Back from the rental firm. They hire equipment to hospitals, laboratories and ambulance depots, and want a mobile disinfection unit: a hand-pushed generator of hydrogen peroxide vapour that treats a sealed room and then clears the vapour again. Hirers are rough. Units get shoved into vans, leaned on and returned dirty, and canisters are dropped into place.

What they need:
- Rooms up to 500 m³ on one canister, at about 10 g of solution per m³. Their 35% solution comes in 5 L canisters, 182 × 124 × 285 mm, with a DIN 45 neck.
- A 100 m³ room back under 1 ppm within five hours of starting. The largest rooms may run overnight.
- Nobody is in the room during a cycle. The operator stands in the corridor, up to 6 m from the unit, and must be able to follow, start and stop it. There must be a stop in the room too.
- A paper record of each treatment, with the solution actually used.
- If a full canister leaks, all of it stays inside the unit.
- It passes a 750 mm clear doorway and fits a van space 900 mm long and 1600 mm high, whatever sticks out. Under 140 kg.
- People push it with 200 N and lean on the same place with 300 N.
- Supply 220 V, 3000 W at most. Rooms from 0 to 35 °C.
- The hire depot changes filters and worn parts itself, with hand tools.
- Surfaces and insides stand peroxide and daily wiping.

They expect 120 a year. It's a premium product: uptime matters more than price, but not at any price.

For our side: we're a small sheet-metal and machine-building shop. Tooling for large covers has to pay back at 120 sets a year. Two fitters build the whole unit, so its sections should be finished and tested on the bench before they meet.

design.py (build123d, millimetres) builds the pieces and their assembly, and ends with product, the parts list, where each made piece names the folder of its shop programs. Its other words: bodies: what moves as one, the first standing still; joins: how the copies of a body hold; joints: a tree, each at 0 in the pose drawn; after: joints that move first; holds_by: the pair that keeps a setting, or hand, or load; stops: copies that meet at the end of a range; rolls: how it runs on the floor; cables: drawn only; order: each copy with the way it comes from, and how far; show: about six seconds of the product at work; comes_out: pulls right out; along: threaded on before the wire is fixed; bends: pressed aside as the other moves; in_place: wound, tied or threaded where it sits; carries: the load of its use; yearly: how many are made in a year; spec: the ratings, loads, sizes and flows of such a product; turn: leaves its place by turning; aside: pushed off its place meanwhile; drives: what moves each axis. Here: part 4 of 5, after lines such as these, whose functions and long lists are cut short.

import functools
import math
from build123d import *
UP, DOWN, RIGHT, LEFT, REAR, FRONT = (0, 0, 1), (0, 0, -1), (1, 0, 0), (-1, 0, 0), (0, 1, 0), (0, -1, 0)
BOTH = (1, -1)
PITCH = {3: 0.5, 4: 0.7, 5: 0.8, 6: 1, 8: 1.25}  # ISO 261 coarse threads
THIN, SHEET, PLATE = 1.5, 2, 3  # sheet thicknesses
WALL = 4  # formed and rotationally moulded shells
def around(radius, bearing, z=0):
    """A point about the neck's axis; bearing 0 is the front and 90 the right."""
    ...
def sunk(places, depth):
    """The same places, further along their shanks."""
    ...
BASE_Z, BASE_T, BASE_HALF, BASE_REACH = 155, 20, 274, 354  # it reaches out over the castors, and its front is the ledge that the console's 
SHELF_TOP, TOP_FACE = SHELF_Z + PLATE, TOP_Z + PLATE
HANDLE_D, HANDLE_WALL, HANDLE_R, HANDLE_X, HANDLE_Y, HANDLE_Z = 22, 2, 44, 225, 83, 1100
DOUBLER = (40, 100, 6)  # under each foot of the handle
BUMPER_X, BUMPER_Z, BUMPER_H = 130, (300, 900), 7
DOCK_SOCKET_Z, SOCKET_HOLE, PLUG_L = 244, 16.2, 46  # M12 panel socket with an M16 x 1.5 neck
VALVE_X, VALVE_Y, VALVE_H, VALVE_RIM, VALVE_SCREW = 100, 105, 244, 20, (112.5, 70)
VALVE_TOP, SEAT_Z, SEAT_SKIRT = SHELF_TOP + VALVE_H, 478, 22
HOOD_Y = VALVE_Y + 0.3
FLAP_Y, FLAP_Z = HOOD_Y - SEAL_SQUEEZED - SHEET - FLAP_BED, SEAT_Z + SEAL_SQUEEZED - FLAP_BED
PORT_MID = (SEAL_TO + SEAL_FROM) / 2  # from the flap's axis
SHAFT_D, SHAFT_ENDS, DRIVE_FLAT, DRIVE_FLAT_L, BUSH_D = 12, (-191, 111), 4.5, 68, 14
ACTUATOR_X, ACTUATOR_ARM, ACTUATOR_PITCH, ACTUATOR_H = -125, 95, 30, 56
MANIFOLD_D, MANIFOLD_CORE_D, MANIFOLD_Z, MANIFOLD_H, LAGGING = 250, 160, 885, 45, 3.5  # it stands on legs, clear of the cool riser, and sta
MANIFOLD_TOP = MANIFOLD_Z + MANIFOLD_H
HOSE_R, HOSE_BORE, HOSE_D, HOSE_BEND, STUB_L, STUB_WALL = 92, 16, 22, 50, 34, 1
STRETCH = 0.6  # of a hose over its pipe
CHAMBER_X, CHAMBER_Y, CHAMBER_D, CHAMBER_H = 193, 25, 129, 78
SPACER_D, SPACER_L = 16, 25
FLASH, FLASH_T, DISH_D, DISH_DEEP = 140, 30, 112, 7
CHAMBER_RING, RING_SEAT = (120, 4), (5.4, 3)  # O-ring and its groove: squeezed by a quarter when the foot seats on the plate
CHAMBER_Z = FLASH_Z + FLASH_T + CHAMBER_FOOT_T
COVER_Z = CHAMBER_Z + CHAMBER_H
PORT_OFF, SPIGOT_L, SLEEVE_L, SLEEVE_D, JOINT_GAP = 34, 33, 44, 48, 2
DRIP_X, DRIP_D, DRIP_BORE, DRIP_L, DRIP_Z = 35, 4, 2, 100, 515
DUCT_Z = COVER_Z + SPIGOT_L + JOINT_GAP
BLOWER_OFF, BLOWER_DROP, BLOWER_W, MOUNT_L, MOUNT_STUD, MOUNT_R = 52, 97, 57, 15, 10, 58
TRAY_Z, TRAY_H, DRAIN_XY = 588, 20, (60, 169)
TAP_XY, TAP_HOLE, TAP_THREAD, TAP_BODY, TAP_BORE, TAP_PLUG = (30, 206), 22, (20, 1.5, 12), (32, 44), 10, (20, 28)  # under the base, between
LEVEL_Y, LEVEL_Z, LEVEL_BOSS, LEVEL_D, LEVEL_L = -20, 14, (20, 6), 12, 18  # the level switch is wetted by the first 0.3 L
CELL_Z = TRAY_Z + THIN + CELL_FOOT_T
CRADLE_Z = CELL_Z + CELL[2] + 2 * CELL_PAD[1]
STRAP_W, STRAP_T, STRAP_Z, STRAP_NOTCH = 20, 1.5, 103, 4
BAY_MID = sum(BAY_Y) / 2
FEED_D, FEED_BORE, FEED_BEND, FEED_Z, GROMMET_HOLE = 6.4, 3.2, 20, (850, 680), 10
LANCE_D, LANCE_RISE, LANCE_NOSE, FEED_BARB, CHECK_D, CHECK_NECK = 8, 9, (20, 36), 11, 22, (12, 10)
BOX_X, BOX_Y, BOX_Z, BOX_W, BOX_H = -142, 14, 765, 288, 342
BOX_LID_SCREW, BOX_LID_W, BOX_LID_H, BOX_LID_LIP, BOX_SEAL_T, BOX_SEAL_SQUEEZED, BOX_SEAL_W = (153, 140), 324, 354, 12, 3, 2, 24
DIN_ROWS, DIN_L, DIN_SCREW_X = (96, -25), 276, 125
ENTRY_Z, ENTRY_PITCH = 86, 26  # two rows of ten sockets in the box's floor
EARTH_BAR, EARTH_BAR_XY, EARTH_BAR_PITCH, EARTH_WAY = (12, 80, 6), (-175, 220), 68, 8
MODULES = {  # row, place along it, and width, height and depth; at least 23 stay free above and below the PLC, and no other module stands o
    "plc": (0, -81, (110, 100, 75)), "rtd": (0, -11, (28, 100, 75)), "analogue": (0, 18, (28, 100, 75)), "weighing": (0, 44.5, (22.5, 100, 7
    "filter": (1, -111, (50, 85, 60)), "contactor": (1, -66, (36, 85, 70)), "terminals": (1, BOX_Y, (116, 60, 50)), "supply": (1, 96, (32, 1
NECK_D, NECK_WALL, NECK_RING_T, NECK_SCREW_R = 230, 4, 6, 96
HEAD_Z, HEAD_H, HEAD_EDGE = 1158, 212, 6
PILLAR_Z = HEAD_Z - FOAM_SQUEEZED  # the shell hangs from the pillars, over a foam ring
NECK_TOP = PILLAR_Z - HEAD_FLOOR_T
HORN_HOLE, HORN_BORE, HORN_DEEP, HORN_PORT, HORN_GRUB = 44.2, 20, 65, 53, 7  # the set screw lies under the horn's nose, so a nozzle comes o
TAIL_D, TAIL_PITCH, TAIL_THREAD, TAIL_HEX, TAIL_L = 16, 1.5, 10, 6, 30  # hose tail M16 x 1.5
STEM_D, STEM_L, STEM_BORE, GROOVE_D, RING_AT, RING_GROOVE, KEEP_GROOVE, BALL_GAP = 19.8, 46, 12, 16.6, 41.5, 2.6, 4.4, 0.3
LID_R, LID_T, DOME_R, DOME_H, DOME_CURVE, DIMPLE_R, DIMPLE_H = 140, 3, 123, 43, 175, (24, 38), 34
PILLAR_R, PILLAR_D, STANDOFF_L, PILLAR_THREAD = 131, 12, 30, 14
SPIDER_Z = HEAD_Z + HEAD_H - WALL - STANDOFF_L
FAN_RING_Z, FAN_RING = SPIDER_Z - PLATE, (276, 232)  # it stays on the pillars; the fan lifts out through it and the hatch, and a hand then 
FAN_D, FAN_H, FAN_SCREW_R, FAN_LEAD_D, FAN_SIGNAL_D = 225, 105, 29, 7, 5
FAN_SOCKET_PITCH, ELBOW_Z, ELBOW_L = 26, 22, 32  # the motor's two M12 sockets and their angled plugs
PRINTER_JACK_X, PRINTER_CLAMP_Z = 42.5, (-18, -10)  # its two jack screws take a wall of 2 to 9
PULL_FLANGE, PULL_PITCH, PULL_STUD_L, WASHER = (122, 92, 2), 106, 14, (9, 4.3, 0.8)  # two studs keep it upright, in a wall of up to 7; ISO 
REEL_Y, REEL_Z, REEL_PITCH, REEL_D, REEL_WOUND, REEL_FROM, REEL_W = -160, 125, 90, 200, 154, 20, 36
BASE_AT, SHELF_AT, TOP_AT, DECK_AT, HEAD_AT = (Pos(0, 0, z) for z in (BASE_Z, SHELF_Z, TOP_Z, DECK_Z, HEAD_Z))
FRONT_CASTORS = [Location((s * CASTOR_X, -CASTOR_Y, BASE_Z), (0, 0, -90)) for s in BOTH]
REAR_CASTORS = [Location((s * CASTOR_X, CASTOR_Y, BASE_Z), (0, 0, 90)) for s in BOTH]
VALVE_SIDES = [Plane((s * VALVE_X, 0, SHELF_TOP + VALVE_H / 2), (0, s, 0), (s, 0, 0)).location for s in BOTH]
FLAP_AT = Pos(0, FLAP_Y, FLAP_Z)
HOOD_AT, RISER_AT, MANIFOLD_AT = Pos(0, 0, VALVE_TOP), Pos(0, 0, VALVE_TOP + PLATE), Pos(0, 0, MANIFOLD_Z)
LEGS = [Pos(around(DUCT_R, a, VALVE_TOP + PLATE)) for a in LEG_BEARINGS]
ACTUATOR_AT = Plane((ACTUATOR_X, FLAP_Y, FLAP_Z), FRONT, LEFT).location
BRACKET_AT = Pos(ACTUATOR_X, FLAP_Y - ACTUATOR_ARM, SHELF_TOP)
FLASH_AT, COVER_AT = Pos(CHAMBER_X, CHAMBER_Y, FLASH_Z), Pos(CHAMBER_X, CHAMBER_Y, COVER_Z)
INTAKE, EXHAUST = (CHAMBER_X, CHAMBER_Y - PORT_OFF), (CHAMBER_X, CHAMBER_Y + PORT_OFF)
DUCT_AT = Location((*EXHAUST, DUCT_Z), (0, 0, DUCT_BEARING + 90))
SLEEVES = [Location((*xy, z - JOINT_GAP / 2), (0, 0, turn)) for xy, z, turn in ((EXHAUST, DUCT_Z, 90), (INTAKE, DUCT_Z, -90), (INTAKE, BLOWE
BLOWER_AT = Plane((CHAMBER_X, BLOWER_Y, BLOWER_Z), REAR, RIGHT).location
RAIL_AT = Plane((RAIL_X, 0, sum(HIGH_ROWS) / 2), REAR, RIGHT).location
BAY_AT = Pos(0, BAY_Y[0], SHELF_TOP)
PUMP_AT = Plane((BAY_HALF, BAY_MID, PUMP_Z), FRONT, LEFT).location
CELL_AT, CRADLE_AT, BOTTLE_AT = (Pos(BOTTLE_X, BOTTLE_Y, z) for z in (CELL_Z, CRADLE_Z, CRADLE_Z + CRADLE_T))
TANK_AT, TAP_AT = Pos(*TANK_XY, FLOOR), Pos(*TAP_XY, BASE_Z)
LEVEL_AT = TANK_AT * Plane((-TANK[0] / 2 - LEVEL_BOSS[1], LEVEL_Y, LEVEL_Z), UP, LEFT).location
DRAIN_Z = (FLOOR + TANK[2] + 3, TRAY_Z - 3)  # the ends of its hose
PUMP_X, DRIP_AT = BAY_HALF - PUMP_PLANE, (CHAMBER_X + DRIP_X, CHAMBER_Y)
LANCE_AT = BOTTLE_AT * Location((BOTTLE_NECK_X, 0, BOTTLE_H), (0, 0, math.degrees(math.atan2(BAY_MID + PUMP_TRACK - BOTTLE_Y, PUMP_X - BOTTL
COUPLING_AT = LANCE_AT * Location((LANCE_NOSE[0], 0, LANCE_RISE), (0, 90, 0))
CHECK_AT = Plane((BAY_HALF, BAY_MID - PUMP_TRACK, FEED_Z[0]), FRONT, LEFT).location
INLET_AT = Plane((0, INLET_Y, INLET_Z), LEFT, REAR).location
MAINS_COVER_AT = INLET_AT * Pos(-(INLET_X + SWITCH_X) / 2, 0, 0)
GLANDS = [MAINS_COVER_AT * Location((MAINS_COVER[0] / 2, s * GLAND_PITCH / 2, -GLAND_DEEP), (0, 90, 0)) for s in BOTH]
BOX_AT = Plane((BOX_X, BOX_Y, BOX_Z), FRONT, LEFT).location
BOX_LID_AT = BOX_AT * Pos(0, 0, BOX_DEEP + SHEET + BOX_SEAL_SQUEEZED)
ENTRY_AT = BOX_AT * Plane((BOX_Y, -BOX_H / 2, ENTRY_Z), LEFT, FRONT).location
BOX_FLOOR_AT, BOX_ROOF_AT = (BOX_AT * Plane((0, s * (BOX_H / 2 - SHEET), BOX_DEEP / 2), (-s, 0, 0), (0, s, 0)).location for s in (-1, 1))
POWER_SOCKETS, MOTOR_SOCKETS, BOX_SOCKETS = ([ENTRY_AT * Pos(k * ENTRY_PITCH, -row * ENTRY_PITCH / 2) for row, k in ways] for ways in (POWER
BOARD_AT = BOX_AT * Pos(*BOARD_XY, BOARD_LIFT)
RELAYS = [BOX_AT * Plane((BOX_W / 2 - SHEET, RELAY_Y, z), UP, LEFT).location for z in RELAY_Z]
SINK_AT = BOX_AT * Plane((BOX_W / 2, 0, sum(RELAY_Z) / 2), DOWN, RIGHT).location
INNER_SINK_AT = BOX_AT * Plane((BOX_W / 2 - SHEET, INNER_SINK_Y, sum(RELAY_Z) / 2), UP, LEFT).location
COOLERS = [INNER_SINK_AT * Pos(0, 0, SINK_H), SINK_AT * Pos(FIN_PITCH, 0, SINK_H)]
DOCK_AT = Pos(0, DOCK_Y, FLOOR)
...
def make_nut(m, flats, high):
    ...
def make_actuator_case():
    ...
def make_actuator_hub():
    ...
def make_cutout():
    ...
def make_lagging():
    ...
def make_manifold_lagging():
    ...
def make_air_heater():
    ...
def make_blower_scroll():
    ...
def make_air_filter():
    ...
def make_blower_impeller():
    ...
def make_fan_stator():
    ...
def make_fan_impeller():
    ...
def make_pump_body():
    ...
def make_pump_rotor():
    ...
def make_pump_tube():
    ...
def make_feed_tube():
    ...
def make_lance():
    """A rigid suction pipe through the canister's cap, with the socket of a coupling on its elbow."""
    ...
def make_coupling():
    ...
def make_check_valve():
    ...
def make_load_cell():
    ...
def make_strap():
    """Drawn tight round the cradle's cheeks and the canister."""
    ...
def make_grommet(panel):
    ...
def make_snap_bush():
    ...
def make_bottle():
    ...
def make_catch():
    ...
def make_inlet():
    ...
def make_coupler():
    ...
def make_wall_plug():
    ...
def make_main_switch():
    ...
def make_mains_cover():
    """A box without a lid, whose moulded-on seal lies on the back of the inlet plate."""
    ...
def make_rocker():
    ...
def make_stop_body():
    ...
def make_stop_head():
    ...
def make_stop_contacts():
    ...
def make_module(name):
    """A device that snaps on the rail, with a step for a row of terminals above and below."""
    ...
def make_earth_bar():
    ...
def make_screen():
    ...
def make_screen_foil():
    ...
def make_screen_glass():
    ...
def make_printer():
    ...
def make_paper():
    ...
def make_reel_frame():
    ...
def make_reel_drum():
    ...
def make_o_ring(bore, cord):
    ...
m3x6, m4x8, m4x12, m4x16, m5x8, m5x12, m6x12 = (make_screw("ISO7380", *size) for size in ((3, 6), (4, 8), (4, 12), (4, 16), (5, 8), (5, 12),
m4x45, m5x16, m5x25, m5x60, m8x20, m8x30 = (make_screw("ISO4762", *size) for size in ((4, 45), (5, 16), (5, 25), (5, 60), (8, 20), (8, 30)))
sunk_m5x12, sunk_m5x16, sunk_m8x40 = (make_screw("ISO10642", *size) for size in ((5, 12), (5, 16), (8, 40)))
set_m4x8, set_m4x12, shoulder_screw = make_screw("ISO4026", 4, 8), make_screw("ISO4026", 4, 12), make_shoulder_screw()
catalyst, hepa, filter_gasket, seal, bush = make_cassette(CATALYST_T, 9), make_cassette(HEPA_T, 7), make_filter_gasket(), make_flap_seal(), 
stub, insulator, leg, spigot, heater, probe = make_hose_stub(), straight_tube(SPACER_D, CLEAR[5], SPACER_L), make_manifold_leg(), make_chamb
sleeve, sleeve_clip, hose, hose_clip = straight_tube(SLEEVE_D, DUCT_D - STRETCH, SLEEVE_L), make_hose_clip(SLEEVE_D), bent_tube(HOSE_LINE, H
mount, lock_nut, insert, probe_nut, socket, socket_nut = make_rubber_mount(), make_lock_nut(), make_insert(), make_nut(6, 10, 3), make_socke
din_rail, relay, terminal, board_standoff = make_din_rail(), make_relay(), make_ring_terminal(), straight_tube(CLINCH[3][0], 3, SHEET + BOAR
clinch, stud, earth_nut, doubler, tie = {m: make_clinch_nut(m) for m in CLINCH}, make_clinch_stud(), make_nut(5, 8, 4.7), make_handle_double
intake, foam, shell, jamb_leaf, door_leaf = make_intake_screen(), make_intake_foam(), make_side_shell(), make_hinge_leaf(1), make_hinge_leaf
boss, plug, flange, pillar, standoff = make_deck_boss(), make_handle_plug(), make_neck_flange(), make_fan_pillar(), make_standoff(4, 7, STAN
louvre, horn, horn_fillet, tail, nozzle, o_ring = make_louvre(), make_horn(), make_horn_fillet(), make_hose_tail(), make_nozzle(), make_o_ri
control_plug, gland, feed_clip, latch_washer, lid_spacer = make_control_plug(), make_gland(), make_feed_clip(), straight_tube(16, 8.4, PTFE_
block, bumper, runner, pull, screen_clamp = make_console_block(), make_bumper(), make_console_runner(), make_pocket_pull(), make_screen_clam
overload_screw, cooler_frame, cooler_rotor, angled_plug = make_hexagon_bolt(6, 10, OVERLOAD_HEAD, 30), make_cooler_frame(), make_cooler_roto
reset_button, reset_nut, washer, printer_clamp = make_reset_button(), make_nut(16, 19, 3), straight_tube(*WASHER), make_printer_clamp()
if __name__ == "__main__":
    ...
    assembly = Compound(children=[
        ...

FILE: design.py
        *[place * clinch[5] for place in SHELF_NUTS],  # Shelf nut
        *[place * clinch[4] for place in SHELF_SMALL_NUTS],  # Small shelf nut
        *[place * m5x8 for place in SHELF_SCREWS],  # Shelf screw
        VALVE_SIDES[0] * make_valve_side_right(),  # Valve side right
        VALVE_SIDES[1] * make_valve_side_left(),  # Valve side left
        *[place * clinch[5] for place in VALVE_NUTS],  # Valve nut
        Plane((0, -VALVE_Y, SHELF_TOP), RIGHT, FRONT).location * make_valve_front(),  # Valve front
        Pos(0, 0, SEAT_Z) * make_valve_seat(),  # Valve seat
        *[place * m5x8 for place in VALVE_SCREWS],  # Valve screw
        *[place * seal for place in (Pos(0, FLAP_Y - PORT_MID, SEAT_Z), Plane((0, HOOD_Y, FLAP_Z + PORT_MID), RIGHT, FRONT).location)],  # Flap seal
        *[Plane((s * VALVE_X, FLAP_Y, FLAP_Z), z_dir=(-s, 0, 0)).location * bush for s in BOTH],  # Flap bush
        FLAP_AT * make_flap_shaft(),  # Flap shaft
        FLAP_AT * make_flap(),  # Flap
        *[place * m4x8 for place in FLAP_SCREWS],  # Flap screw, thread lock
        BRACKET_AT * make_actuator_bracket(),  # Actuator bracket
        *[place * clinch[4] for place in BRACKET_NUTS],  # Bracket nut
        *[place * m4x8 for place in BRACKET_SCREWS],  # Bracket screw
        ACTUATOR_AT * make_actuator_case(),  # Flap actuator
        ACTUATOR_AT * make_actuator_hub(),  # Flap actuator hub
        HUB_GRUB * set_m4x12,  # Hub set screw, thread lock
        *[place * m4x8 for place in ACTUATOR_SCREWS],  # Actuator screw
        HOOD_AT * make_valve_hood(),  # Valve hood
        *[place * m5x8 for place in HOOD_SCREWS],  # Hood screw
        RISER_AT * make_riser(),  # Riser
        *[place * leg for place in LEGS],  # Manifold leg
        MANIFOLD_AT * make_manifold_floor(),  # Manifold floor
        Pos(0, 0, MANIFOLD_Z + PLATE) * make_manifold_core(),  # Manifold core
        Pos(0, 0, MANIFOLD_Z + PLATE) * make_manifold_band(),  # Manifold band
        Pos(0, 0, MANIFOLD_TOP - PLATE) * make_manifold_roof(),  # Manifold roof
        MANIFOLD_AT * make_manifold_lagging(),  # Manifold lagging
        *[place * stub for place in sunk(HOSES, PLATE) + [Pos(*DRAIN_XY, TRAY_Z + THIN - STUB_L)]],  # Hose stub
        DUCT_AT * make_vapour_duct(),  # Vapour duct
        DUCT_AT * make_lagging(),  # Duct lagging
        *[place * insulator for place in sunk(FLASH_SCREWS, FLASH_T + SPACER_L)],  # Insulating post
        FLASH_AT * make_flash_plate(),  # Flash plate
        *[place * m5x60 for place in FLASH_SCREWS],  # Flash plate screw
        *[place * heater for place in HEATERS],  # Cartridge heater
        *[place * set_m4x8 for place in HEATER_GRUBS],  # Heater set screw
        CUTOUT_AT * make_cutout(),  # Thermal cut-out
        *[place * m3x6 for place in CUTOUT_SCREWS],  # Cut-out screw
        FLASH_AT * Pos(0, 0, FLASH_T - RING_SEAT[1] + CHAMBER_RING[1] / 2) * make_o_ring(*CHAMBER_RING),  # Chamber O-ring
        FLASH_AT * Pos(0, 0, FLASH_T) * make_chamber_foot(),  # Chamber foot

        Pos(CHAMBER_X, CHAMBER_Y, CHAMBER_Z) * make_chamber_wall(),  # Chamber wall
        Pos(CHAMBER_X, CHAMBER_Y, CHAMBER_Z + 2) * straight_tube(CHAMBER_D + 2 * LAGGING, CHAMBER_D, CHAMBER_H - 2),  # Chamber lagging
        COVER_AT * make_chamber_cover(),  # Chamber cover
        *[Pos(*xy, COVER_Z) * spigot for xy in (EXHAUST, INTAKE)],  # Chamber spigot
        Pos(*DRIP_AT, DRIP_Z) * make_drip_tube(),  # Drip tube
        *[place * m5x16 for place in TIE_SCREWS],  # Chamber screw
        *[place * sleeve for place in sunk(SLEEVES, SLEEVE_L / 2)],  # Duct sleeve
        *[place * Pos(0, 0, s * 12) * sleeve_clip for place in SLEEVES for s in (-1, 1)],  # Sleeve clip
        Pos(*INTAKE, DUCT_Z) * make_air_heater(),  # Air heater
        BLOWER_AT * make_blower_scroll(),  # Vapour blower
        BLOWER_AT * make_blower_impeller(),  # Blower impeller
        BLOWER_AT * Pos(0, 0, -BLOWER_W / 2) * make_air_filter(),  # Blower filter
        *[place * mount for place in BLOWER_MOUNTS],  # Blower mount
        RAIL_AT * make_blower_rail(),  # Blower rail
        *[place * lock_nut for place in MOUNT_NUTS],  # Mount nut
        *[place * m5x12 for place in RAIL_SCREWS],  # Rail screw
        *[place * hose for place in HOSES],  # Vapour hose
        *[place * at * hose_clip for at in (Pos(0, 0, 16), Location(Vector(HOSE_TOP) - (0, 0, 9), (0, 0, CLIP_TURN))) for place in HOSES],  # Hose clip
        BAY_AT * make_bottle_bay(),  # Bottle bay
        Pos(0, BAY_MID, TRAY_Z) * make_spill_tray(),  # Spill tray
        Pos(*DRAIN_XY, DRAIN_Z[0]) * straight_tube(HOSE_D, HOSE_BORE - STRETCH, DRAIN_Z[1] - DRAIN_Z[0]),  # Drain hose
        *[Pos(*DRAIN_XY, z) * hose_clip for z in (DRAIN_Z[0] + 11, DRAIN_Z[1] - 12)],  # Drain clip
        CELL_AT * make_cell_foot(),  # Cell foot
        *[place * overload_screw for place in OVERLOAD_SCREWS],  # Overload stop screw
        *[place * probe_nut for place in OVERLOAD_NUTS],  # Overload stop lock nut
        CELL_AT * make_load_cell(),  # Load cell
        *[place * m5x25 for place in CELL_SCREWS],  # Cell screw, thread lock
        CRADLE_AT * make_bottle_cradle(),  # Bottle cradle
        *[place * sunk_m5x16 for place in CRADLE_SCREWS],  # Cradle screw, thread lock
        CRADLE_AT * Pos(0, 0, STRAP_Z) * make_strap(),  # Bottle strap
        INLET_AT * make_inlet_plate(),  # Inlet plate
        *[place * m5x8 for place in BAY_SCREWS],  # Bay screw
        *[place * clinch[4] for place in PUMP_NUTS],  # Pump nut
        *[place * clinch[3] for place in CATCH_NUTS],  # Catch nut
        PUMP_AT * make_pump_body(),  # Metering pump
        PUMP_AT * make_pump_rotor(),  # Pump rotor
        *[place * m4x8 for place in PUMP_SCREWS],  # Pump screw
        GROMMET_AT * make_grommet(THIN),  # Grommet
        CHECK_AT * make_check_valve(),  # Anti-siphon valve
        CHECK_AT * Pos(0, 0, -THIN - 4) * make_nut(CHECK_NECK[0], 17, 4),  # Anti-siphon valve nut
        Pos(0, 0, 0) * make_pump_tube(),  # Pump tube
        Pos(0, 0, 0) * make_feed_tube(),  # Feed tube
        *[place * feed_clip for place in sunk(BARBS, -6) + [Pos(*DRIP_AT, DRIP_Z + DRIP_L - 8)]],  # Feed clip
        BOTTLE_AT * make_bottle(),  # Bottle
        LANCE_AT * make_lance(),  # Suction lance
        COUPLING_AT * make_coupling(),  # Feed coupling
        CATCH_AT * make_catch(),  # Door catch
        *[place * m3x6 for place in CATCH_SCREWS],  # Catch screw
        INLET * make_inlet(),  # Mains inlet
        INLET * make_coupler(),  # Mains coupler
        WALL_PLUG_AT * make_wall_plug(),  # Wall plug
        SWITCH * make_main_switch(),  # Main switch
        MAINS_COVER_AT * make_mains_cover(),  # Mains cover
        *[place * m4x8 for place in COVER_SCREWS],  # Mains cover screw
        *[place * gland for place in GLANDS],  # Cable gland
        STOP * make_stop_body(),  # Emergency stop
        STOP * make_stop_head(),  # Emergency stop head
        STOP * Pos(0, 0, -WALL - 6) * make_nut(22, 26, 6),  # Emergency stop nut
        STOP * make_stop_contacts(),  # Emergency stop contacts
        *[place * reset_button for place in RESETS],  # Reset button
        *[place * reset_nut for place in sunk(RESETS, WALL + 3)],  # Reset button nut
        *[place * socket for place in (LINK, DOCK_SOCKET_AT, *BOX_SOCKETS)],  # Socket
        *[place * socket_nut for place in sunk([LINK], THIN + 3) + sunk([DOCK_SOCKET_AT, *BOX_SOCKETS], SHEET + 3)],  # Socket nut
        *[place * control_plug for place in (GAS_PLUG, DOCK_SOCKET_AT, *BOX_SOCKETS)],  # Control plug
        *[place * socket for place in POWER_SOCKETS],  # Power socket
        *[place * socket_nut for place in sunk(POWER_SOCKETS, SHEET + 3)],  # Power socket nut
        *[place * control_plug for place in POWER_SOCKETS],  # Power plug
        *[place * socket for place in MOTOR_SOCKETS],  # Motor socket
        *[place * socket_nut for place in sunk(MOTOR_SOCKETS, SHEET + 3)],  # Motor socket nut
        *[place * control_plug for place in MOTOR_SOCKETS],  # Motor plug
        BOX_AT * make_electrical_box(),  # Electrical box
        BOX_FLOOR_AT * make_box_floor(),  # Box floor
        BOX_ROOF_AT * make_box_roof(),  # Box roof
        *[place * clinch[4] for place in BOX_NUTS],  # Box nut
        *[place * clinch[5] for place in BOX_EARTH_NUTS],  # Box earth nut
        *[place * m5x12 for place in BOX_SCREWS],  # Box screw
        *[BOX_AT * Pos(0, y) * din_rail for y in DIN_ROWS],  # DIN rail
        *[place * m4x8 for place in DIN_SCREWS],  # DIN rail screw
        MODULE_AT["plc"] * make_module("plc"),  # PLC
        MODULE_AT["rtd"] * make_module("rtd"),  # Temperature module
        MODULE_AT["analogue"] * make_module("analogue"),  # Analogue module
        MODULE_AT["filter"] * make_module("filter"),  # Line filter
        MODULE_AT["supply"] * make_module("supply"),  # Power supply
        MODULE_AT["terminals"] * make_module("terminals"),  # Terminal strip
        MODULE_AT["weighing"] * make_module("weighing"),  # Weighing module
        MODULE_AT["safety"] * make_module("safety"),  # Safety relay
        MODULE_AT["contactor"] * make_module("contactor"),  # Contactor
        MODULE_AT["fuses"] * make_module("fuses"),  # Fuse terminals
        *[place * relay for place in RELAYS],  # Solid state relay
        SINK_AT * make_heat_sink(),  # Heat sink
        *[place * m4x12 for place in RELAY_SCREWS],  # Relay screw
        INNER_SINK_AT * make_inner_sink(),  # Inner sink
        *[place * m4x16 for place in SINK_SCREWS],  # Sink screw
        *[place * cooler_frame for place in COOLERS],  # Cooling fan
        *[place * cooler_rotor for place in COOLERS],  # Cooling fan rotor
        *[place * m4x45 for place in COOLER_SCREWS],  # Cooling fan screw, thread lock
        *[place * board_standoff for place in BOARD_STANDOFFS],  # Board standoff
        BOARD_AT * make_pump_board(),  # Pump board
        *[place * m3x6 for place in BOARD_SCREWS],  # Board screw
        EARTH_BAR_AT * make_earth_bar(),  # Earth bar
        *[place * m5x12 for place in EARTH_BAR_SCREWS],  # Earth bar screw
        *[place * terminal for place in EARTH_SCREWS + EARTH_NUTS],  # Earth terminal
        *[place * stud for place in EARTH_STUDS],  # Earth stud
        *[place * earth_nut for place in EARTH_NUTS],  # Earth nut
        *[place * m5x8 for place in EARTH_SCREWS],  # Earth screw
        BOX_LID_AT * make_box_lid(),  # Box lid
        BOX_LID_AT * Pos(0, 0, -BOX_SEAL_T) * make_box_gasket(),  # Box gasket
        *[place * lid_spacer for place in sunk(BOX_LID_SCREWS, THIN + BOX_SEAL_SQUEEZED)],  # Lid spacer
        *[place * m4x8 for place in BOX_LID_SCREWS],  # Box lid screw
        TOP_AT * make_top_plate(),  # Top plate
        *[place * clinch[5] for place in TOP_NUTS],  # Top plate nut
        *[place * clinch[4] for place in TOP_SMALL_NUTS],  # Small top plate nut
        TOP_GROMMET_AT * make_grommet(PLATE),  # Top grommet
        *[place * doubler for place in sunk(HANDLE_FEET, -PLATE)],  # Handle doubler
        *[place * m8x20 for place in POST_TOP_SCREWS],  # Post top screw
        DOCK_AT * make_dock_panel(),  # Dock panel
        LATCH_AT * make_dock_latch(),  # Dock latch
        *[place * latch_washer for place in LATCH_SCREWS],  # Latch washer
        *[place * shoulder_screw for place in LATCH_SCREWS],  # Latch screw, thread lock
        *[place * bumper for place in BUMPERS],  # Dock bumper
        *[place * m5x8 for place in DOCK_SCREWS],  # Dock screw
        *[place * intake for place in BANDS],  # Intake screen
        *[place * foam for place in BANDS],  # Intake foam
        *[place * m5x8 for place in BAND_SCREWS + BAND_REAR_SCREWS],  # Intake screw
        *[place * shell for place in SHELLS],  # Side shell
        *[place * m4x8 for place in SHELL_SCREWS + SHELL_REAR_SCREWS],  # Shell screw
        DOOR_BUMPER_AT * bumper,  # Door bumper
        PANEL_AT * make_rear_panel(),  # Rear panel
        *[place * m4x8 for place in PANEL_SCREWS],  # Panel screw
        *[place * clinch[4] for place in JAMB_NUTS],  # Jamb nut
        *[place * jamb_leaf for place in HINGES],  # Hinge jamb leaf
        *[place * door_leaf for place in HINGES],  # Hinge door leaf
        *[place * m4x8 for place in JAMB_SCREWS],  # Jamb screw
        DOOR_AT * make_bottle_door(),  # Bottle door
        *[place * clinch[4] for place in DOOR_NUTS],  # Door nut
        *[place * m4x8 for place in DOOR_SCREWS],  # Door screw
        DECK_AT * make_deck(),  # Deck
        *[place * boss for place in DECK_BOSSES],  # Deck boss
        *[place * insert for place in DECK_BOSSES],  # Deck insert
        *[place * m5x12 for place in sunk(DECK_BOSSES, -PLATE)],  # Deck screw
        Pos(0, HANDLE_Y, TOP_FACE) * make_handle(),  # Handle
        *[place * plug for place in HANDLE_FEET],  # Handle plug
        *[place * m8x30 for place in sunk(HANDLE_FEET, -PLATE - DOUBLER[2])],  # Handle screw, thread lock
        Pos(0, 0, TOP_FACE + NECK_RING_T) * make_neck(),  # Neck
        *[Pos(0, 0, z) * flange for z in (TOP_FACE, NECK_TOP - NECK_RING_T)],  # Neck flange
        *[place * m6x12 for place in NECK_LOW_SCREWS],  # Neck foot screw
        Pos(0, 0, NECK_TOP) * make_head_floor(),  # Head floor
        *[place * m6x12 for place in NECK_TOP_SCREWS],  # Neck top screw
        Pos(0, 0, PILLAR_Z) * make_head_gasket(),  # Head gasket
        *[Pos(*xy, PILLAR_Z) * pillar for xy in PILLARS],  # Fan pillar
        *[place * sunk_m5x16 for place in PILLAR_SCREWS],  # Pillar screw, thread lock
        *[place * tie for place in FAN_LEAD_TIES],  # Cable tie
        FAN_RING_AT * make_fan_ring(),  # Fan ring
        *[place * clinch[4] for place in SPIDER_NUTS],  # Fan ring nut
        FAN_AT * make_fan_spider(),  # Fan spider
        *[place * m4x12 for place in SPIDER_SCREWS],  # Spider screw, thread lock
        FAN_AT * make_fan_stator(),  # Fan motor
        FAN_AT * make_fan_impeller(),  # Fan impeller
        *[place * m4x12 for place in FAN_SCREWS],  # Fan screw, thread lock
        FAN_SOCKETS[0] * angled_plug,  # Fan power plug
        FAN_SOCKETS[1] * angled_plug,  # Fan signal plug
        *[place * standoff for place in STANDOFFS],  # Head standoff, thread lock
        HEAD_AT * make_head_shell(),  # Head shell
        *[HEAD_AT * face.location * louvre for face in OUTLET_FACES],  # Louvre
        *[place * horn for place in HORNS],  # Horn
        *[place * horn_fillet for place in HORNS],  # Horn fillet
        *[place * TAIL_SEAT * tail for place in HORNS],  # Hose tail, thread sealant
        *[place * nozzle for place in NOZZLES],  # Nozzle
        *[place * o_ring for place in sunk(NOZZLES, RING_AT)],  # Nozzle O-ring
        *[place * Location((0, -GROOVE_D / 2 - 12.3, -HORN_GRUB), (90, 0, 0)) * set_m4x12 for place in HORNS],  # Nozzle set screw, nylon patch
        LID_AT * make_head_lid(),  # Head lid
        *[place * m4x16 for place in LID_SCREWS],  # Lid screw
        LID_AT * Pos(0, 0, DIMPLE_H) * make_cap(),  # Cap
        LID_AT * Location((0, 0, DIMPLE_H - LID_T), (180, 0, 0)) * m4x12,  # Cap screw
        CONSOLE_AT * make_console_shell(),  # Console shell
        *[place * block for place in BACK_BLOCKS + FOOT_BLOCKS],  # Console block
        *[place * insert for place in BACK_BLOCKS + FOOT_BLOCKS],  # Console insert
        CONSOLE_AT * make_console_back(),  # Console back
        DOCK_SOCKET_AT * Location((0, 0, BUMPER_H), (180, 0, 0)) * make_snap_bush(),  # Cable bush
        CONSOLE_AT * make_console_foot(),  # Console foot
        *[place * m5x8 for place in BACK_FOOT_SCREWS],  # Console foot screw, thread lock
        *[place * m5x12 for place in BACK_SCREWS + FOOT_SCREWS],  # Console screw
        *[place * runner for place in RUNNERS],  # Console runner
        *[place * sunk_m5x12 for place in RUNNER_SCREWS],  # Runner screw, thread lock
        *[place * pull for place in PULLS],  # Pocket pull
        *[place * washer for place in PULL_WASHERS],  # Pull washer
        *[place * lock_nut for place in PULL_NUTS],  # Pull nut
        SCREEN_AT * make_screen(),  # Touch screen
        SCREEN_AT * make_screen_foil(),  # Screen foil
        SCREEN_AT * make_screen_glass(),  # Screen glass
        *[SCREEN_AT * Location((0, y, 0), (0, 0, turn)) * screen_clamp for turn in (0, 180) for y in (-50, 50)],  # Screen clamp
        PRINTER_AT * make_printer(),  # Printer
        PRINTER_AT * make_paper(),  # Printer paper
        *[place * printer_clamp for place in PRINTER_CLAMPS],  # Printer clamp
        *[place * m4x16 for place in PRINTER_SCREWS],  # Printer clamp screw
        ROCKER_AT * make_rocker(),  # Console switch
        ROCKER_AT * Pos(0, 0, -WALL - 4) * make_nut(20, 24, 4),  # Console switch nut
        CONSOLE_AT * make_reel_bracket(),  # Reel bracket
        REEL_AT * make_reel_frame(),  # Cable reel
        REEL_AT * make_reel_drum(),  # Reel drum
        *[place * m5x8 for place in REEL_SCREWS + REEL_FOOT_SCREWS],  # Reel screw, thread lock
    ])


def made(material, finish, *names):
    return {name: {"folder": name.lower().replace(" ", "_"), "material": material, "finish": finish} for name in names}


def standard(size, *names):
    return {name: {"bought": size, "material": "stainless steel 304", "finish": "stainless steel"} for name in names}


def clinch_nuts(m, *names):
    """Hardened, so that they bite into stainless sheet too; they go in after anodising or coating."""
    return {name: {"bought": f"CLINCH M{m}", "material": "stainless steel 420", "finish": "stainless steel"} for name in names}


def bought(what, material, finish, grams, *threads, **more):
    return {"bought": what, "material": material, "finish": finish, "grams": grams, **({"threads": list(threads)} if threads else {}), **more}


def thread(male, d, low, high, at=(0, 0), pitch=None):
    return {"male": male, "d": d, "pitch": pitch or PITCH[d], "from": [*at, high], "to": [*at, low]}


def copies(name, last, first=1):
    return [f"{name}-{k}" for k in range(first, last + 1)]


def point(place, *local):
    return [round(v, 2) for v in (place * Pos(*local or (0, 0, 0))).position]


def way(place, local=UP):
    return [round(v, 4) for v in (place * Pos(local)).position - place.position]


def hinge(name, on, place, local=UP, **more):
    return {"name": name, "type": "hinge", "on": on, "moves": name, "at": point(place), "axis": way(place, local), **more}


def put(names, source=None, travel=60, *then):
    """A step of the assembly; then gives further moves outward."""
    step = {"put": names if isinstance(names, list) else [names if names[0] == "@" or names[-1].isdigit() else names + "-1"]}
    if then:
        return {**step, "path": [[round(v * travel, 2) for v in source], *[[round(v, 2) for v in move] for move in then]]}
    return {**step, "from": list(source), "travel": travel} if source else step


def fit(name, places, travel=20):
    """Steps that bring copies in along their own axes, one step for each direction."""
    ways = {}
    for k, place in enumerate(places, 1):
        ways.setdefault(tuple(way(place)), []).append(f"{name}-{k}")
    return [put(names, source, travel) for source, names in ways.items()]


def pressed(name, places, outward=None):
    """Steps that press clinch nuts into their sheet; those inside a pan come from the way outward, the second half from the opposite way."""
    if not outward:
        return fit(name, places, 5)
    return [put(f"{name}-{k}", way(place), 5, Vector(outward) * (30 if 2 * k <= len(places) else -30)) for k, place in enumerate(places, 1)]


def in_box(name):
    """The copies of a signal socket, nut or plug that belong to the box's floor."""
    return copies(name, len(BOX_SOCKETS) + 2, 3)


def earthing(k):
    """Steps that give a cover its earth stud, lug and nut."""
    return [put(f"Earth stud-{k}", REAR, 12), put(f"Earth terminal-{len(EARTH_SCREWS) + k}", FRONT, 12), put(f"Earth nut-{k}", FRONT, 12)]


def group(name, *steps):
    return {"group": name, "steps": list(steps)}


def lead(d, *points, body="frame", finish="grey plastic"):
    """A cable laid in straight runs, with bends of a little over three diameters."""
    edges = bent(points, 3.1 * d).edges()
    stops = [(e.position_at(0), e.tangent_at(0)) for e in edges] + [(edges[-1].position_at(1), edges[-1].tangent_at(1))]
    return {"d": d, "finish": finish, "through": [[body, [round(v, 1) for v in p], [round(v, 3) for v in t]] for p, t in stops]}


def field_lead(d, row, k, level, *points, **more):
    """A unit's cable, from its plug under the box down to a level, and on through the points."""
    x, y, z = point(ENTRY_AT, k * ENTRY_PITCH, -row * ENTRY_PITCH / 2, PLUG_L)
    return lead(d, (x, y, z), (x, y, level), *[[x if v is ... else v for v in p] for p in points], **more)


def up_the_neck(bearing, y):
    """Points of one of the fan's leads: through the neck, along a pillar, and round the ring."""
    return [*[around(HOSE_R, bearing, z) for z in (ROOF_RUN - 6, HEAD_Z + 25)], *[(-PILLAR_R, y, z) for z in (HEAD_Z + 50, FAN_RING_Z - 42)],
            *[(FAN_LEAD_X, y, z) for z in (FAN_RING_Z - 14, SPIDER_Z + ELBOW_Z)]]

def socket_wires(row, k):
    """Wires from the terminal strip to the back of a socket in the box's floor."""
    x, y, z = point(ENTRY_AT, k * ENTRY_PITCH, -row * ENTRY_PITCH / 2, -15)
    start, strip = (BOX_X - 38 - 3 * row, (k - 1) * 12), BOX_Z + DIN_ROWS[1] - MODULES["terminals"][2][1] / 2
    return lead(4, (*start, strip), (*start, strip - 40), (x, y, z + 14), (x, y, z), finish="black plastic")


def clamp_of(name, along, side):
    """A terminal on the upper (1) or lower (-1) step of a device on a rail."""
    width, height, depth = MODULES[name][2]
    return MODULE_AT[name] * Pos(along, side * (height / 2 - 9), depth - 14)


def jumper(d, a, b, lift=0):
    """Wires from one terminal to another, in front of the devices."""
    a, b, x = point(a), point(b), BOX_X - 104 - lift
    return lead(d, a, (x, *a[1:]), (x, *b[1:]), b, finish="black plastic")


def relay_lead(d, clamp, relay, x, y, lift):
    """Wires from a terminal to one of the four screws of a solid state relay."""
    a, b, front = point(clamp), point(relay, x, y, 23), BOX_X - 104 - lift
    return lead(d, a, (front, *a[1:]), (front, b[1] + 75, b[2]), point(relay, x, y, 45), b, finish="black plastic")


def earth_way(k, side, reach=0):
    """A point of a wire that leaves way k of the earth bar to the right (1) or left (-1)."""
    return point(EARTH_BAR_AT, side * (EARTH_BAR[0] / 2 + reach), (k - 4) * EARTH_WAY, EARTH_BAR[2] / 2)


def earth_lead(k, side, reach, lug, *points, run=14):
    """A wire from the earth bar through the points, and straight into its lug."""
    return lead(4, earth_way(k, side), earth_way(k, side, reach), *points, point(lug, 0, 21.5 + run, 1.5), point(lug, 0, 21.5, 1.5), finish="green plastic")


def cord(d, *points):
    """A cord that lies freely through the points."""
    p = [Vector(q) for q in points]
    ways = [(b - a).normalized() for a, b in zip([p[0], *p], [*p[1:], p[-1]])]
    return {"d": d, "finish": "black rubber", "through": [["frame", [round(v, 1) for v in q], [round(v, 3) for v in w]] for q, w in zip(p, ways)]}


STEEL, ALUMINIUM, BLUE = "stainless steel 304", "aluminium 5052-H32", "#1420b4 paint"
FRONT_CASTOR, REAR_CASTOR = "swivel castor, 125 x 32 grey rubber, plate 95 x 65, 100 kg", "swivel castor with brake, 125 x 32 grey rubber, plate 95 x 65, 100 kg"
ACTUATOR = "damper actuator 24 V 2.5 W 5 N m with spur gearbox, two end switches and potentiometer"
BLOWER = "radial blower with brushless motor 230 V 250 W, 60 m3/h at 5 kPa, 15000 rpm, with Hall encoder output"
PUMP = "peristaltic pump, three rollers, on NEMA 23 stepper motor 24 V 2 A 1.2 N m"
FAN = "EC centrifugal fan 225, outer rotor motor 230 V 170 W, 950 m3/h, 2600 rpm, with Hall encoder output and M12 sockets for mains and signals"
STOP_BUTTON, HINGE, HMI = "emergency stop switch for a 22 mm hole, head 40, yellow ground 60, 2 NC contacts, 10 A", "butt hinge 40 x 40 x 1.5, staggered holes, stainless", "touch screen 10.1 inch, 24 V 8 W, RS-485"
THERMAL_PRINTER, REEL = "thermal printer 58 mm, 24 V 15 W, with two screw clamps", "spring cable reel with slip ring and ratchet, 7.5 m, 8 cores"
GAS_SENSOR, SOCKET = "hydrogen peroxide sensor 0 to 2000 ppm with humidity sensor, 24 V 2 W, M20, with M12 socket", "M12 panel socket with lock nut, 8 poles, 30 V 2 A"
POWER_SOCKET, MOTOR_SOCKET = "M12 power panel socket with lock nut, K-coded, 4 poles and earth, 630 V 16 A", "M12 power panel socket with lock nut, S-coded, 3 poles and earth, 630 V 12 A"
RESET_BUTTON, ROCKER = "push button for a 16 mm hole, sealed, lit blue, 24 V", "rocker switch, round, 2-pole, 6 A, with M20 barrel and nut for a wall of up to 9 mm"
COOLING_FAN, DRAIN_VALVE = "axial fan 60 x 60 x 15, 24 V 2 W, 28 m3/h, potted IP68", "ball valve DN 10 with its ball vented upstream, PP with FKM seals, M20 x 1.5 female (fitted with PTFE thread tape) to hose barb 16, T handle"
CHECK_VALVE = "anti-siphon angle valve, opens at 0.3 bar, PVDF and FKM, bulkhead M12 x 1, barbs for 3.2 tube"
CASTORS = [(f"{end} {side}", f"{end.title()} ", k, place) for end, places in (("front", FRONT_CASTORS), ("rear", REAR_CASTORS)) for k, (side, place) in enumerate(zip(("right", "left"), places), 1)]
CLINCHED = {
    "Tunnel wall-1": copies("Tunnel nut", 7), "Tunnel wall-2": copies("Tunnel nut", 14, 8), "Sensor stand-1": copies("Stand nut", 4), "Actuator bracket-1": copies("Bracket nut", 2),
    "Shelf-1": copies("Shelf nut", len(SHELF_NUTS)) + copies("Small shelf nut", len(SHELF_SMALL_NUTS)), "Top plate-1": copies("Top plate nut", len(TOP_NUTS)) + copies("Small top plate nut", 8),
    "Valve side right-1": copies("Valve nut", 2), "Valve side left-1": copies("Valve nut", 4, 3), "Bottle bay-1": copies("Pump nut", 4) + copies("Catch nut", 2),
    "Electrical box-1": [*copies("Box nut", len(BOX_NUTS)), "Box earth nut-1", *copies("Board standoff", 4)], "Bottle door-1": copies("Door nut", 4), "Fan ring-1": copies("Fan ring nut", 4),
    "Side shell-1": ["Earth stud-1"], "Side shell-2": ["Earth stud-2"], "Rear panel-1": ["Earth stud-3", *copies("Jamb nut", 4)]}
FRONT_RUN, REAR_RUN, RISE_X, ROOF_RUN = (-114, -124), (146, 162), -130, 956  # where the harness crosses the cabinet and climbs it
LEVELS, HIGH_LEVEL, BLOWER_RUN = (521, 510, 499, 488, 478), 532, (119, 720)
FAN_LEAD_Y = (PILLAR_D + FAN_LEAD_D) / 2 + 0.2, PILLAR_D / 2 + FAN_LEAD_D + FAN_SIGNAL_D / 2 + 0.4  # beside their pillar
FAN_LEAD_X = -FAN_RING[0] / 2 - 8  # round the ring
COIL = [around(r + 9 * k, bearing + 360 * k, z + (5 if side else -3) * k) for k in range(3)
        for bearing, r, z, side in ((135, 147, 1048, 1), (180, 143, 1050, 1), (225, 140, 1058, 1), (270, 138, 1066, 1), (315, 137, 1089, 1), (360, 120, 1106, 0), (405, 137, 1089, 1), (450, 139, 1062, 1))][:-1]
HANK = [(150, -30, 1110), (182, 20, 1120), (204, 50, 1085), (196, 5, 1050), (168, 40, 1075), (180, 110, 1085), (206, 70, 1062), (190, -20, 1062), (150, -75, 1085), (112, -85, 1122),
        (128, -70, 1141), (166, -55, 1135), (182, -70, 1085), (186, -50, 1052), (200, 30, 1048), (205, 85, 1051)]
DRUM_OUT = REEL_AT * Pos(0, -REEL_WOUND / 2 - 3, REEL_FROM + REEL_W / 2)
HOSE_CLIP = bought("worm drive hose clip 16 to 27", STEEL, "stainless steel", 13)
SOCKET_THREADS, PLUG_THREAD = (thread(True, 16, -15, 0, pitch=1.5), thread(False, 12, -5, 4, pitch=1)), thread(True, 12, -4.5, 4, pitch=1)
FEED_ENDS = [("Pump tube", "Feed coupling"), ("Pump tube", "Anti-siphon valve"), ("Feed tube", "Anti-siphon valve"), ("Feed tube", "Drip tube")]

product = {
    "name": "Mobile disinfection robot: hydrogen peroxide vapour generator",
    "yearly": 120,
    "pieces": {
        **made("aluminium 6061-T6", "aluminium", "Base plate", "Post", "Flash plate"),
        **made("aluminium 6061-T6", "black paint", "Fan pillar"),
        **made(STEEL, "stainless steel", "Shelf", "Top plate", "Dock latch", "Tunnel wall", "Filter seat", "Filter clamp", "Sensor stand", "Valve side right", "Valve side left", "Valve front", "Valve seat",
               "Flap", "Flap shaft", "Actuator bracket", "Valve hood", "Riser", "Manifold leg", "Manifold floor", "Manifold core", "Manifold band", "Manifold roof", "Hose stub", "Vapour duct",
               "Chamber foot", "Chamber wall", "Chamber cover", "Chamber spigot", "Drip tube", "Bottle bay", "Spill tray", "Cell foot", "Inlet plate", "Handle plug", "Handle doubler"),
        **made(STEEL, "polished stainless steel", "Handle"),
        **made(ALUMINIUM, "aluminium", "Blower rail", "Intake screen", "Fan ring", "Fan spider", "Console back", "Bottle cradle", "Reel bracket"),
        **made(ALUMINIUM, "black anodised aluminium", "Electrical box", "Box floor", "Box roof", "Box lid"),
        **made(ALUMINIUM, "white paint", "Dock panel", "Side shell", "Rear panel", "Neck flange"),
        **made(ALUMINIUM, BLUE, "Head floor"),
        **made(ALUMINIUM, "black paint", "Console foot"),
        **made("aluminium 6063-T6", "white paint", "Neck"),
        **made("aluminium 6063-T6", "black anodised aluminium", "Heat sink", "Inner sink"),
        **made("stainless steel 430", "white paint", "Bottle door"),
        **made("foam", "black foam", "Intake foam", "Flap seal", "Filter gasket", "Head gasket", "Box gasket"),
        **made("HDPE", "black plastic", "Console runner"),
        **made("ABS", BLUE, "Deck", "Head lid", "Louvre", "Console shell"),
        **made("ABS", "grey plastic", "Deck boss", "Console block"),
        **made("PVC", BLUE, "Head shell"),  # a rigid grade: it bears peroxide, doesn't swell, and takes glue and paint; the horns' thick walls keep it under 52 C
        **made("PPSU", BLUE, "Horn"),  # the vapour passes at up to 70 C, and at 95 C if its control fails
        **made("PTFE", "black plastic", "Nozzle"),
        **made("PVC", "#e0301e plastic", "Cap"),
        **made("FR4", "green", "Pump board"),
        **standard("ISO7380 M3x6", "Cut-out screw", "Catch screw", "Board screw"),
        **standard("ISO7380 M4x8", "Flap screw, thread lock", "Bracket screw", "Actuator screw", "Pump screw", "DIN rail screw", "Mains cover screw",
                   "Box lid screw", "Shell screw", "Panel screw", "Jamb screw", "Door screw"),
        **standard("ISO7380 M4x16", "Lid screw", "Sink screw", "Printer clamp screw"),
        **standard("ISO7380 M5x8", "Shelf screw", "Valve screw", "Hood screw", "Bay screw", "Earth screw", "Intake screw", "Console foot screw, thread lock",
                   "Reel screw, thread lock", "Dock screw"),
        **standard("ISO7380 M4x12", "Cap screw", "Relay screw", "Fan screw, thread lock", "Spider screw, thread lock"),
        **standard("ISO7380 M5x12", "Tunnel screw", "Stand screw", "Rail screw", "Box screw", "Deck screw", "Console screw", "Filter screw", "Earth bar screw"),
        **standard("ISO7380 M6x12", "Neck foot screw", "Neck top screw"),
        **standard("ISO4762 M4x45", "Cooling fan screw, thread lock"),
        **standard("ISO4762 M5x60", "Flash plate screw"),
        **standard("ISO4762 M5x16", "Chamber screw"),
        **standard("ISO4762 M5x25", "Cell screw, thread lock"),
        **standard("ISO4762 M8x20", "Post top screw", "Castor bolt, thread lock"),
        **standard("ISO4762 M8x30", "Handle screw, thread lock"),
        **standard("ISO10642 M5x12", "Runner screw, thread lock"),
        **standard("ISO10642 M5x16", "Pillar screw, thread lock", "Cradle screw, thread lock"),
        **standard("ISO10642 M8x40", "Post foot screw"),
        **standard("ISO4026 M4x8", "Heater set screw"),
        **standard("ISO4026 M4x12", "Nozzle set screw, nylon patch", "Hub set screw, thread lock"),
        **standard("ISO4017 M6x30", "Overload stop screw"),
        **standard("ISO4035 M6", "Probe nut", "Overload stop lock nut"),
        **standard("ISO4032 M5", "Earth nut"),
        **standard("ISO10511 M4", "Mount nut", "Pull nut"),
        **standard("ISO7089 M4", "Pull washer"),
        **standard("STUD M5x10", "Earth stud"),
        **standard("STANDOFF M3x10", "Board standoff"),
        **clinch_nuts(3, "Catch nut"),
        **clinch_nuts(4, "Small shelf nut", "Small top plate nut", "Bracket nut", "Box nut", "Pump nut", "Jamb nut", "Door nut", "Fan ring nut"),
        **clinch_nuts(5, "Tunnel nut", "Stand nut", "Shelf nut", "Top plate nut", "Valve nut", "Box earth nut"),
        "Deck insert": {"bought": "INSERT M5x8"},
        "Console insert": {"bought": "INSERT M5x8"},
        "Dock bumper": {"bought": "FOOT 20x7"},
        "Door bumper": {"bought": "FOOT 20x7"},
        "Cable gland": {"bought": "GLAND M16"},
        "Nozzle O-ring": {"bought": "ORING 16x2", "material": "rubber FKM"},
        "Chamber O-ring": {"bought": "ORING 120x4", "material": "rubber FKM"},
        "Probe seal": bought("ptfe washer M6, 6.4 x 12 x 1.6", "PTFE", "white plastic", 0.3),
        "Latch washer": bought("ptfe washer M8, 8.4 x 16 x 1.6", "PTFE", "white plastic", 0.5),
        "Latch screw, thread lock": bought("shoulder screw DIN 923 M5 x 4", STEEL, "stainless steel", 4, thread(True, 5, -7, 0)),
        "Lid spacer": bought("round spacer 4.3 x 8 x 2", STEEL, "stainless steel", 0.6),
        **{end + name: bought(unit, material, finish, grams) for end, unit in (("Front ", FRONT_CASTOR), ("Rear ", REAR_CASTOR))
           for name, material, finish, grams in (("castor plate", "zinc steel", "zinc steel", 250), ("castor fork", "zinc steel", "dark grey paint", 513), ("wheel", "rubber", "#8e8d88 plastic", 358))},
        "Brake pedal": bought(REAR_CASTOR, "zinc steel", "black lacquer", 70),
        "Catalyst cassette": bought("manganese dioxide honeycomb catalyst cassette 234 x 262 x 75", "aluminium", "dark grey", 3400),
        "HEPA filter": bought("HEPA H13 pleated filter 234 x 262 x 50", "glass fibre paper", "white", 950),
        "Peroxide sensor": bought(GAS_SENSOR, "stainless steel 316", "stainless steel", 190, thread(True, 20, -14, 0, pitch=1.5), thread(False, 12, 9, 18, pitch=1)),
        "Peroxide sensor nut": bought(GAS_SENSOR, "stainless steel 316", "stainless steel", 6, thread(False, 20, 0, 4, pitch=1.5)),
        "Temperature probe": bought("PT100 temperature sensor, three wires, M6, 4 x 38", "stainless steel 316", "stainless steel", 14, thread(True, 6, -10, 0)),
        "Flap bush": bought("flanged plain bush 12 x 14 x 9, flange 20, plastic", "PTFE compound", "dark grey plastic", 0.8),
        "Flap actuator": bought(ACTUATOR, "PC", "orange plastic", 440),
        "Flap actuator hub": bought(ACTUATOR, "zinc steel", "zinc steel", 90, {"male": False, "d": 4, "pitch": PITCH[4], "from": [0, 16, ACTUATOR_H + 4], "to": [0, DRIVE_FLAT, ACTUATOR_H + 4]}),
        "Duct lagging": bought("glass fibre insulating tape, 3.5 thick, foil-faced, self-adhesive", "glass fibre felt", "aluminium", 45),
        **{name: bought("aerogel insulating blanket, 3.5 thick, foil-faced, self-adhesive", "glass fibre felt", "aluminium", grams) for name, grams in (("Chamber lagging", 25), ("Manifold lagging", 70))},
        "Insulating post": bought("steatite spacer 16 x 25, bore 5.5", "steatite ceramic", "white ceramic", 12),
        "Cartridge heater": bought("heating cartridge 220 V 700 W, 16 x 130, with stiff leads", STEEL, "stainless steel", 115),
        "Thermal cut-out": bought("sealed bimetal thermal cut-out with potted leads, 180 C, hand reset, 10 A", "steatite ceramic", "white ceramic", 8),
        "Duct sleeve": bought("silicone hose coupler 40 x 4", "silicone", "red silicone", 29),
        "Sleeve clip": bought("worm drive hose clip 40 to 60", STEEL, "stainless steel", 20),
        "Air heater": bought("in-line air heater 40 mm, 230 V 1000 W, with thermostat and thermal fuse", STEEL, "stainless steel", 620),
        "Vapour blower": bought(BLOWER, "aluminium", "aluminium", 1400, *[thread(False, 4, BLOWER_W / 2 - MOUNT_STUD - 1.5, BLOWER_W / 2, point(BLOWER_AT.inverse() * m)[:2]) for m in BLOWER_MOUNTS]),
        "Blower impeller": bought(BLOWER, "PPS", "black plastic", 190),
        "Blower filter": bought("round HEPA H13 inlet filter 130 x 28 with rubber socket 66, 60 m3/h at 0.5 kPa", "rubber EPDM", "white", 140),
        "Blower mount": bought("rubber buffer mount 15 x 15 M4, two studs 10 mm", "rubber EPDM", "black rubber", 8, thread(True, 4, -MOUNT_STUD, 0), thread(True, 4, MOUNT_L, MOUNT_L + MOUNT_STUD)),
        "Vapour hose": bought("silicone hose 16 x 3", "silicone", "black rubber", 85),
        "Hose clip": HOSE_CLIP,
        "Hose tail, thread sealant": bought("barbed hose tail 16, M16 x 1.5", "stainless steel 316", "stainless steel", 29, thread(True, TAIL_D, -TAIL_THREAD, 0, pitch=TAIL_PITCH)),
        "Horn fillet": bought("two-part epoxy resin, good to 120 C, faired and painted with the head", "resin", BLUE, 2),
        "Drain hose": bought("silicone hose 16 x 3", "silicone", "black rubber", 36),
        "Drain clip": HOSE_CLIP,
        "Catch tank": bought("5.4 L tank 250 x 100 x 235 with hose spigot, vent, M20 outlet in its floor and M12 boss", "HDPE", "white plastic", 410,
                             thread(True, TAP_THREAD[0], -BASE_T - TAP_THREAD[2], -BASE_T + 4, point(TANK_AT.inverse() * TAP_AT)[:2], TAP_THREAD[1]),
                             {"male": False, "d": LEVEL_D, "pitch": 1, "from": point(TANK_AT.inverse() * LEVEL_AT), "to": point(TANK_AT.inverse() * LEVEL_AT, 0, 0, -LEVEL_BOSS[1] - 2)}),
        "Level switch": bought("optical liquid level sensor M12 x 1 with FKM seal, 24 V 0.3 W", "PPSU", "white plastic", 9, thread(True, LEVEL_D, -9, 0, pitch=1)),
        "Drain valve": bought(DRAIN_VALVE, "PP", "grey plastic", 26, thread(False, TAP_THREAD[0], -TAP_THREAD[2] - 1, 0, pitch=TAP_THREAD[1])),
        "Drain valve plug": bought(DRAIN_VALVE, "PP", "black plastic", 10),
        "Load cell": bought("single-point load cell sensor 20 kg, 130 x 30 x 22, sealed, 5 V", STEEL, "stainless steel", 430,
                            *[thread(False, 5, 9, CRADLE_Z - CELL_Z, point(CELL_AT.inverse() * screw)[:2]) for screw in CRADLE_SCREWS]),
        "Bottle strap": bought("hook-and-loop cinch strap 20 x 750", "PP webbing", "black fabric", 16, flexible=True),
        "Suction lance": bought("rigid suction lance 8 x 280 with self-closing coupling socket", "PVDF", "white plastic", 24),
        "Feed coupling": bought("self-closing coupling insert with latch, barb for 3.2 tube", "PVDF", "white plastic", 5),
        "Anti-siphon valve": bought(CHECK_VALVE, "PVDF", "white plastic", 22, thread(True, CHECK_NECK[0], -CHECK_NECK[1], 0, pitch=1)),
        "Anti-siphon valve nut": bought(CHECK_VALVE, "PVDF", "white plastic", 1, thread(False, CHECK_NECK[0], 0, 4, pitch=1)),
        "Metering pump": bought(PUMP, "aluminium", "black plastic", 950),
        "Pump rotor": bought(PUMP, STEEL, "stainless steel", 150),
        "Grommet": bought("EPDM grommet, groove 10 x 1.5, bore 7", "rubber EPDM", "black rubber", 0.4),
        "Top grommet": bought("EPDM grommet, groove 10 x 3, bore 7", "rubber EPDM", "black rubber", 0.5),
        **{name: bought("silicone pump tube 3.2 x 1.6", "silicone", "white silicone", grams, tube=FEED_D) for name, grams in (("Pump tube", 11), ("Feed tube", 13))},
        "Feed clip": bought("spring band hose clip 6.4, reusable", STEEL, "stainless steel", 0.6),
        "Cable tie": bought("cable tie 3.6 x 140, polypropylene, 130 N", "PP", "black plastic", 0.6, flexible=True),
        "Cable bush": bought("snap bush for a 50 mm hole in 2 mm sheet", "PA6", "black plastic", 4),
        "Pocket pull": bought("flush pull 122 x 92 x 28 for an 86 mm hole, with two M4 studs at its back, 200 N", "PC-ABS", "#1420b4 plastic", 48,
                              *[thread(True, 4, -PULL_STUD_L, 0, (0, s * PULL_PITCH / 2)) for s in BOTH]),
        "Earth bar": bought("earth terminal bar, seven ways, 6 mm2", STEEL, "stainless steel", 44),
        "Bottle": bought("5 L canister with vented DIN 45 cap", "HDPE", "white plastic", 230),
        "Door catch": bought("magnetic catch 40 x 13, 3 kg", "PA6", "white plastic", 11),  # the door itself is its strike
        "Mains inlet": bought("IEC appliance inlet C20, 16 A 250 V, snap-in, 1.5 mm panel", "PA6", "black plastic", 18),
        "Mains coupler": bought("IEC C19 connector of the mains cord, 16 A 250 V", "PVC", "black plastic", 45),
        "Wall plug": bought("mains plug 16 A 250 V with earth and 30 mA residual current trip", "PVC", "black plastic", 110),
        "Main switch": bought("rocker switch and thermal circuit breaker, 2-pole, 16 A 250 V, snap-in, splash-proof", "PA6", "black plastic", 32),
        "Mains cover": bought("terminal cover 124 x 60 x 52, IP65, with moulded-on seal, four M4 inserts and two M16 entries", "PC V0", "light grey plastic", 105,
                              *[thread(False, 4, -9, 0, point(MAINS_COVER_AT.inverse() * screw)[:2]) for screw in COVER_SCREWS],
                              *[{"male": False, "d": 16, "pitch": 1.5, "from": point(gland), "to": point(gland, 0, 0, -5)} for gland in [MAINS_COVER_AT.inverse() * g for g in GLANDS]]),
        "Emergency stop": bought(STOP_BUTTON, "PA6", "yellow plastic", 14, thread(True, 22, -13, 0, pitch=1.5)),
        "Emergency stop head": bought(STOP_BUTTON, "PA6", "red plastic", 9),
        "Emergency stop nut": bought(STOP_BUTTON, "PA6", "grey plastic", 4, thread(False, 22, 0, 6, pitch=1.5)),
        "Emergency stop contacts": bought(STOP_BUTTON, "PA6", "grey plastic", 28),
        "Reset button": bought(RESET_BUTTON, STEEL, "stainless steel", 13, thread(True, 16, -15, 0, pitch=1)),
        "Reset button nut": bought(RESET_BUTTON, STEEL, "stainless steel", 3, thread(False, 16, 0, 3, pitch=1)),
        "Socket": bought(SOCKET, "brass, nickel plated", "nickel", 21, *SOCKET_THREADS),
        "Socket nut": bought(SOCKET, "brass, nickel plated", "nickel", 3, thread(False, 16, 0, 3, pitch=1.5)),
        "Control plug": bought("M12 straight plug, 8 poles, 30 V 2 A", "PA6", "black plastic", 23, PLUG_THREAD),
        "Power socket": bought(POWER_SOCKET, "brass, nickel plated", "nickel", 24, *SOCKET_THREADS),  # the one for the mains has the pins
        "Power socket nut": bought(POWER_SOCKET, "brass, nickel plated", "nickel", 3, thread(False, 16, 0, 3, pitch=1.5)),
        "Power plug": bought("M12 straight power plug, K-coded, 4 poles and earth, 630 V 16 A", "PA6", "orange plastic", 28, PLUG_THREAD),
        "Motor socket": bought(MOTOR_SOCKET, "brass, nickel plated", "nickel", 24, *SOCKET_THREADS),
        "Motor socket nut": bought(MOTOR_SOCKET, "brass, nickel plated", "nickel", 3, thread(False, 16, 0, 3, pitch=1.5)),
        "Motor plug": bought("M12 straight power plug, S-coded, 3 poles and earth, 630 V 12 A", "PA6", "grey plastic", 28, PLUG_THREAD),
        "Fan power plug": bought("M12 angled power plug, S-coded, 3 poles and earth, 630 V 12 A", "PP", "grey plastic", 26, PLUG_THREAD),
        "Fan signal plug": bought("M12 angled plug, 4 poles, 30 V 2 A", "PP", "black plastic", 20, PLUG_THREAD),
        "DIN rail": bought("top-hat rail 35 x 7.5, EN 60715", "zinc steel", "zinc steel", 95),
        "PLC": bought("PLC 24 V 12 W, 18 inputs, 12 outputs, pulse output, RS-485", "PC", "dark grey plastic", 440),
        "Temperature module": bought("PLC module 24 V 1.5 W, four PT100 inputs", "PC", "dark grey plastic", 150),
        "Analogue module": bought("PLC module 24 V 2 W, four analogue inputs, two outputs", "PC", "dark grey plastic", 155),
        "Line filter": bought("mains line filter 250 V 16 A, for DIN rail", "zinc steel", "zinc steel", 420),
        "Power supply": bought("power supply 230 V to 24 V 120 W, for DIN rail", "aluminium", "aluminium", 450),
        "Terminal strip": bought("terminal blocks, three levels, 24 A, with earth terminals and five self-resetting fuse terminals, for DIN rail", "PA6", "grey plastic", 420),
        "Weighing module": bought("PLC module 24 V 1.5 W, one load cell input", "PC", "dark grey plastic", 120),
        "Safety relay": bought("two-channel safety relay 24 V 2 W with monitored reset, 3 NO and 1 NC, 6 A", "PA6", "yellow plastic", 180),
        "Contactor": bought("contactor 25 A, three poles and a mirror contact, coil 24 V", "PA6", "white plastic", 280),
        "Fuse terminals": bought("three fuse terminals for DIN rail, each with a ceramic fuse 5 x 20, T 2.5 A H 250 V", "PA6", "black plastic", 60),
        "Cooling fan": bought(COOLING_FAN, "PBT-GF30", "black plastic", 28),
        "Cooling fan rotor": bought(COOLING_FAN, "PBT-GF30", "dark grey plastic", 17),
        "Solid state relay": bought("zero-crossing solid state relay 250 V 25 A, input 24 V, with terminal cover", "potted plastic", "white plastic", 103),
        "Head standoff, thread lock": bought("male-female hexagon standoff M4 x 30 + 8, 7 across flats", STEEL, "stainless steel", 9.5, thread(True, 4, -8, 0), thread(False, 4, STANDOFF_L - 12, STANDOFF_L)),
        "Earth terminal": bought("toothed earthing ring lug M5, 2.5 mm2", "copper", "tin", 1.2),
        "Hinge jamb leaf": bought(HINGE, STEEL, "stainless steel", 14),
        "Hinge door leaf": bought(HINGE, STEEL, "stainless steel", 10),
        "Fan motor": bought(FAN, "aluminium", "aluminium", 900, *[thread(False, 4, -8, 0, point(screw)[:2]) for screw in FAN_SCREWS],
                            *[thread(False, 12, -5, 4, point(socket)[:2], 1) for socket in FAN_SOCKETS]),
        "Fan impeller": bought(FAN, "PP-GF30", "black plastic", 1100),
        "Touch screen": bought(HMI, "PC-ABS", "#4a5054 plastic", 1050),
        "Screen foil": bought(HMI, "PET", "#b8bcc2 plastic", 15),
        "Screen glass": bought(HMI, "glass", "#5c7f9f paint", 35),
        "Screen clamp": bought(HMI, "PA6", "black plastic", 6),
        "Printer": bought(THERMAL_PRINTER, "ABS", "#cfcdc6 plastic", 190),
        "Printer paper": bought(THERMAL_PRINTER, "paper", "white", 0.2),
        "Printer clamp": bought(THERMAL_PRINTER, "PA6-GF30", "black plastic", 2, thread(False, 4, *PRINTER_CLAMP_Z, (PRINTER_JACK_X, 0))),
        "Console switch": bought(ROCKER, "PA6", "black plastic", 6, thread(True, 20, -14, 0, pitch=1)),
        "Console switch nut": bought(ROCKER, "PA6", "black plastic", 1, thread(False, 20, 0, 4, pitch=1)),
        "Cable reel": bought(REEL, "zinc steel", "zinc steel", 750, *[thread(False, 5, 0, 8, point(p)[:2]) for p in grid(Pos(), REEL_PITCH, REEL_PITCH)]),
        "Reel drum": bought(REEL, "PP", "black plastic", 1150),
    },
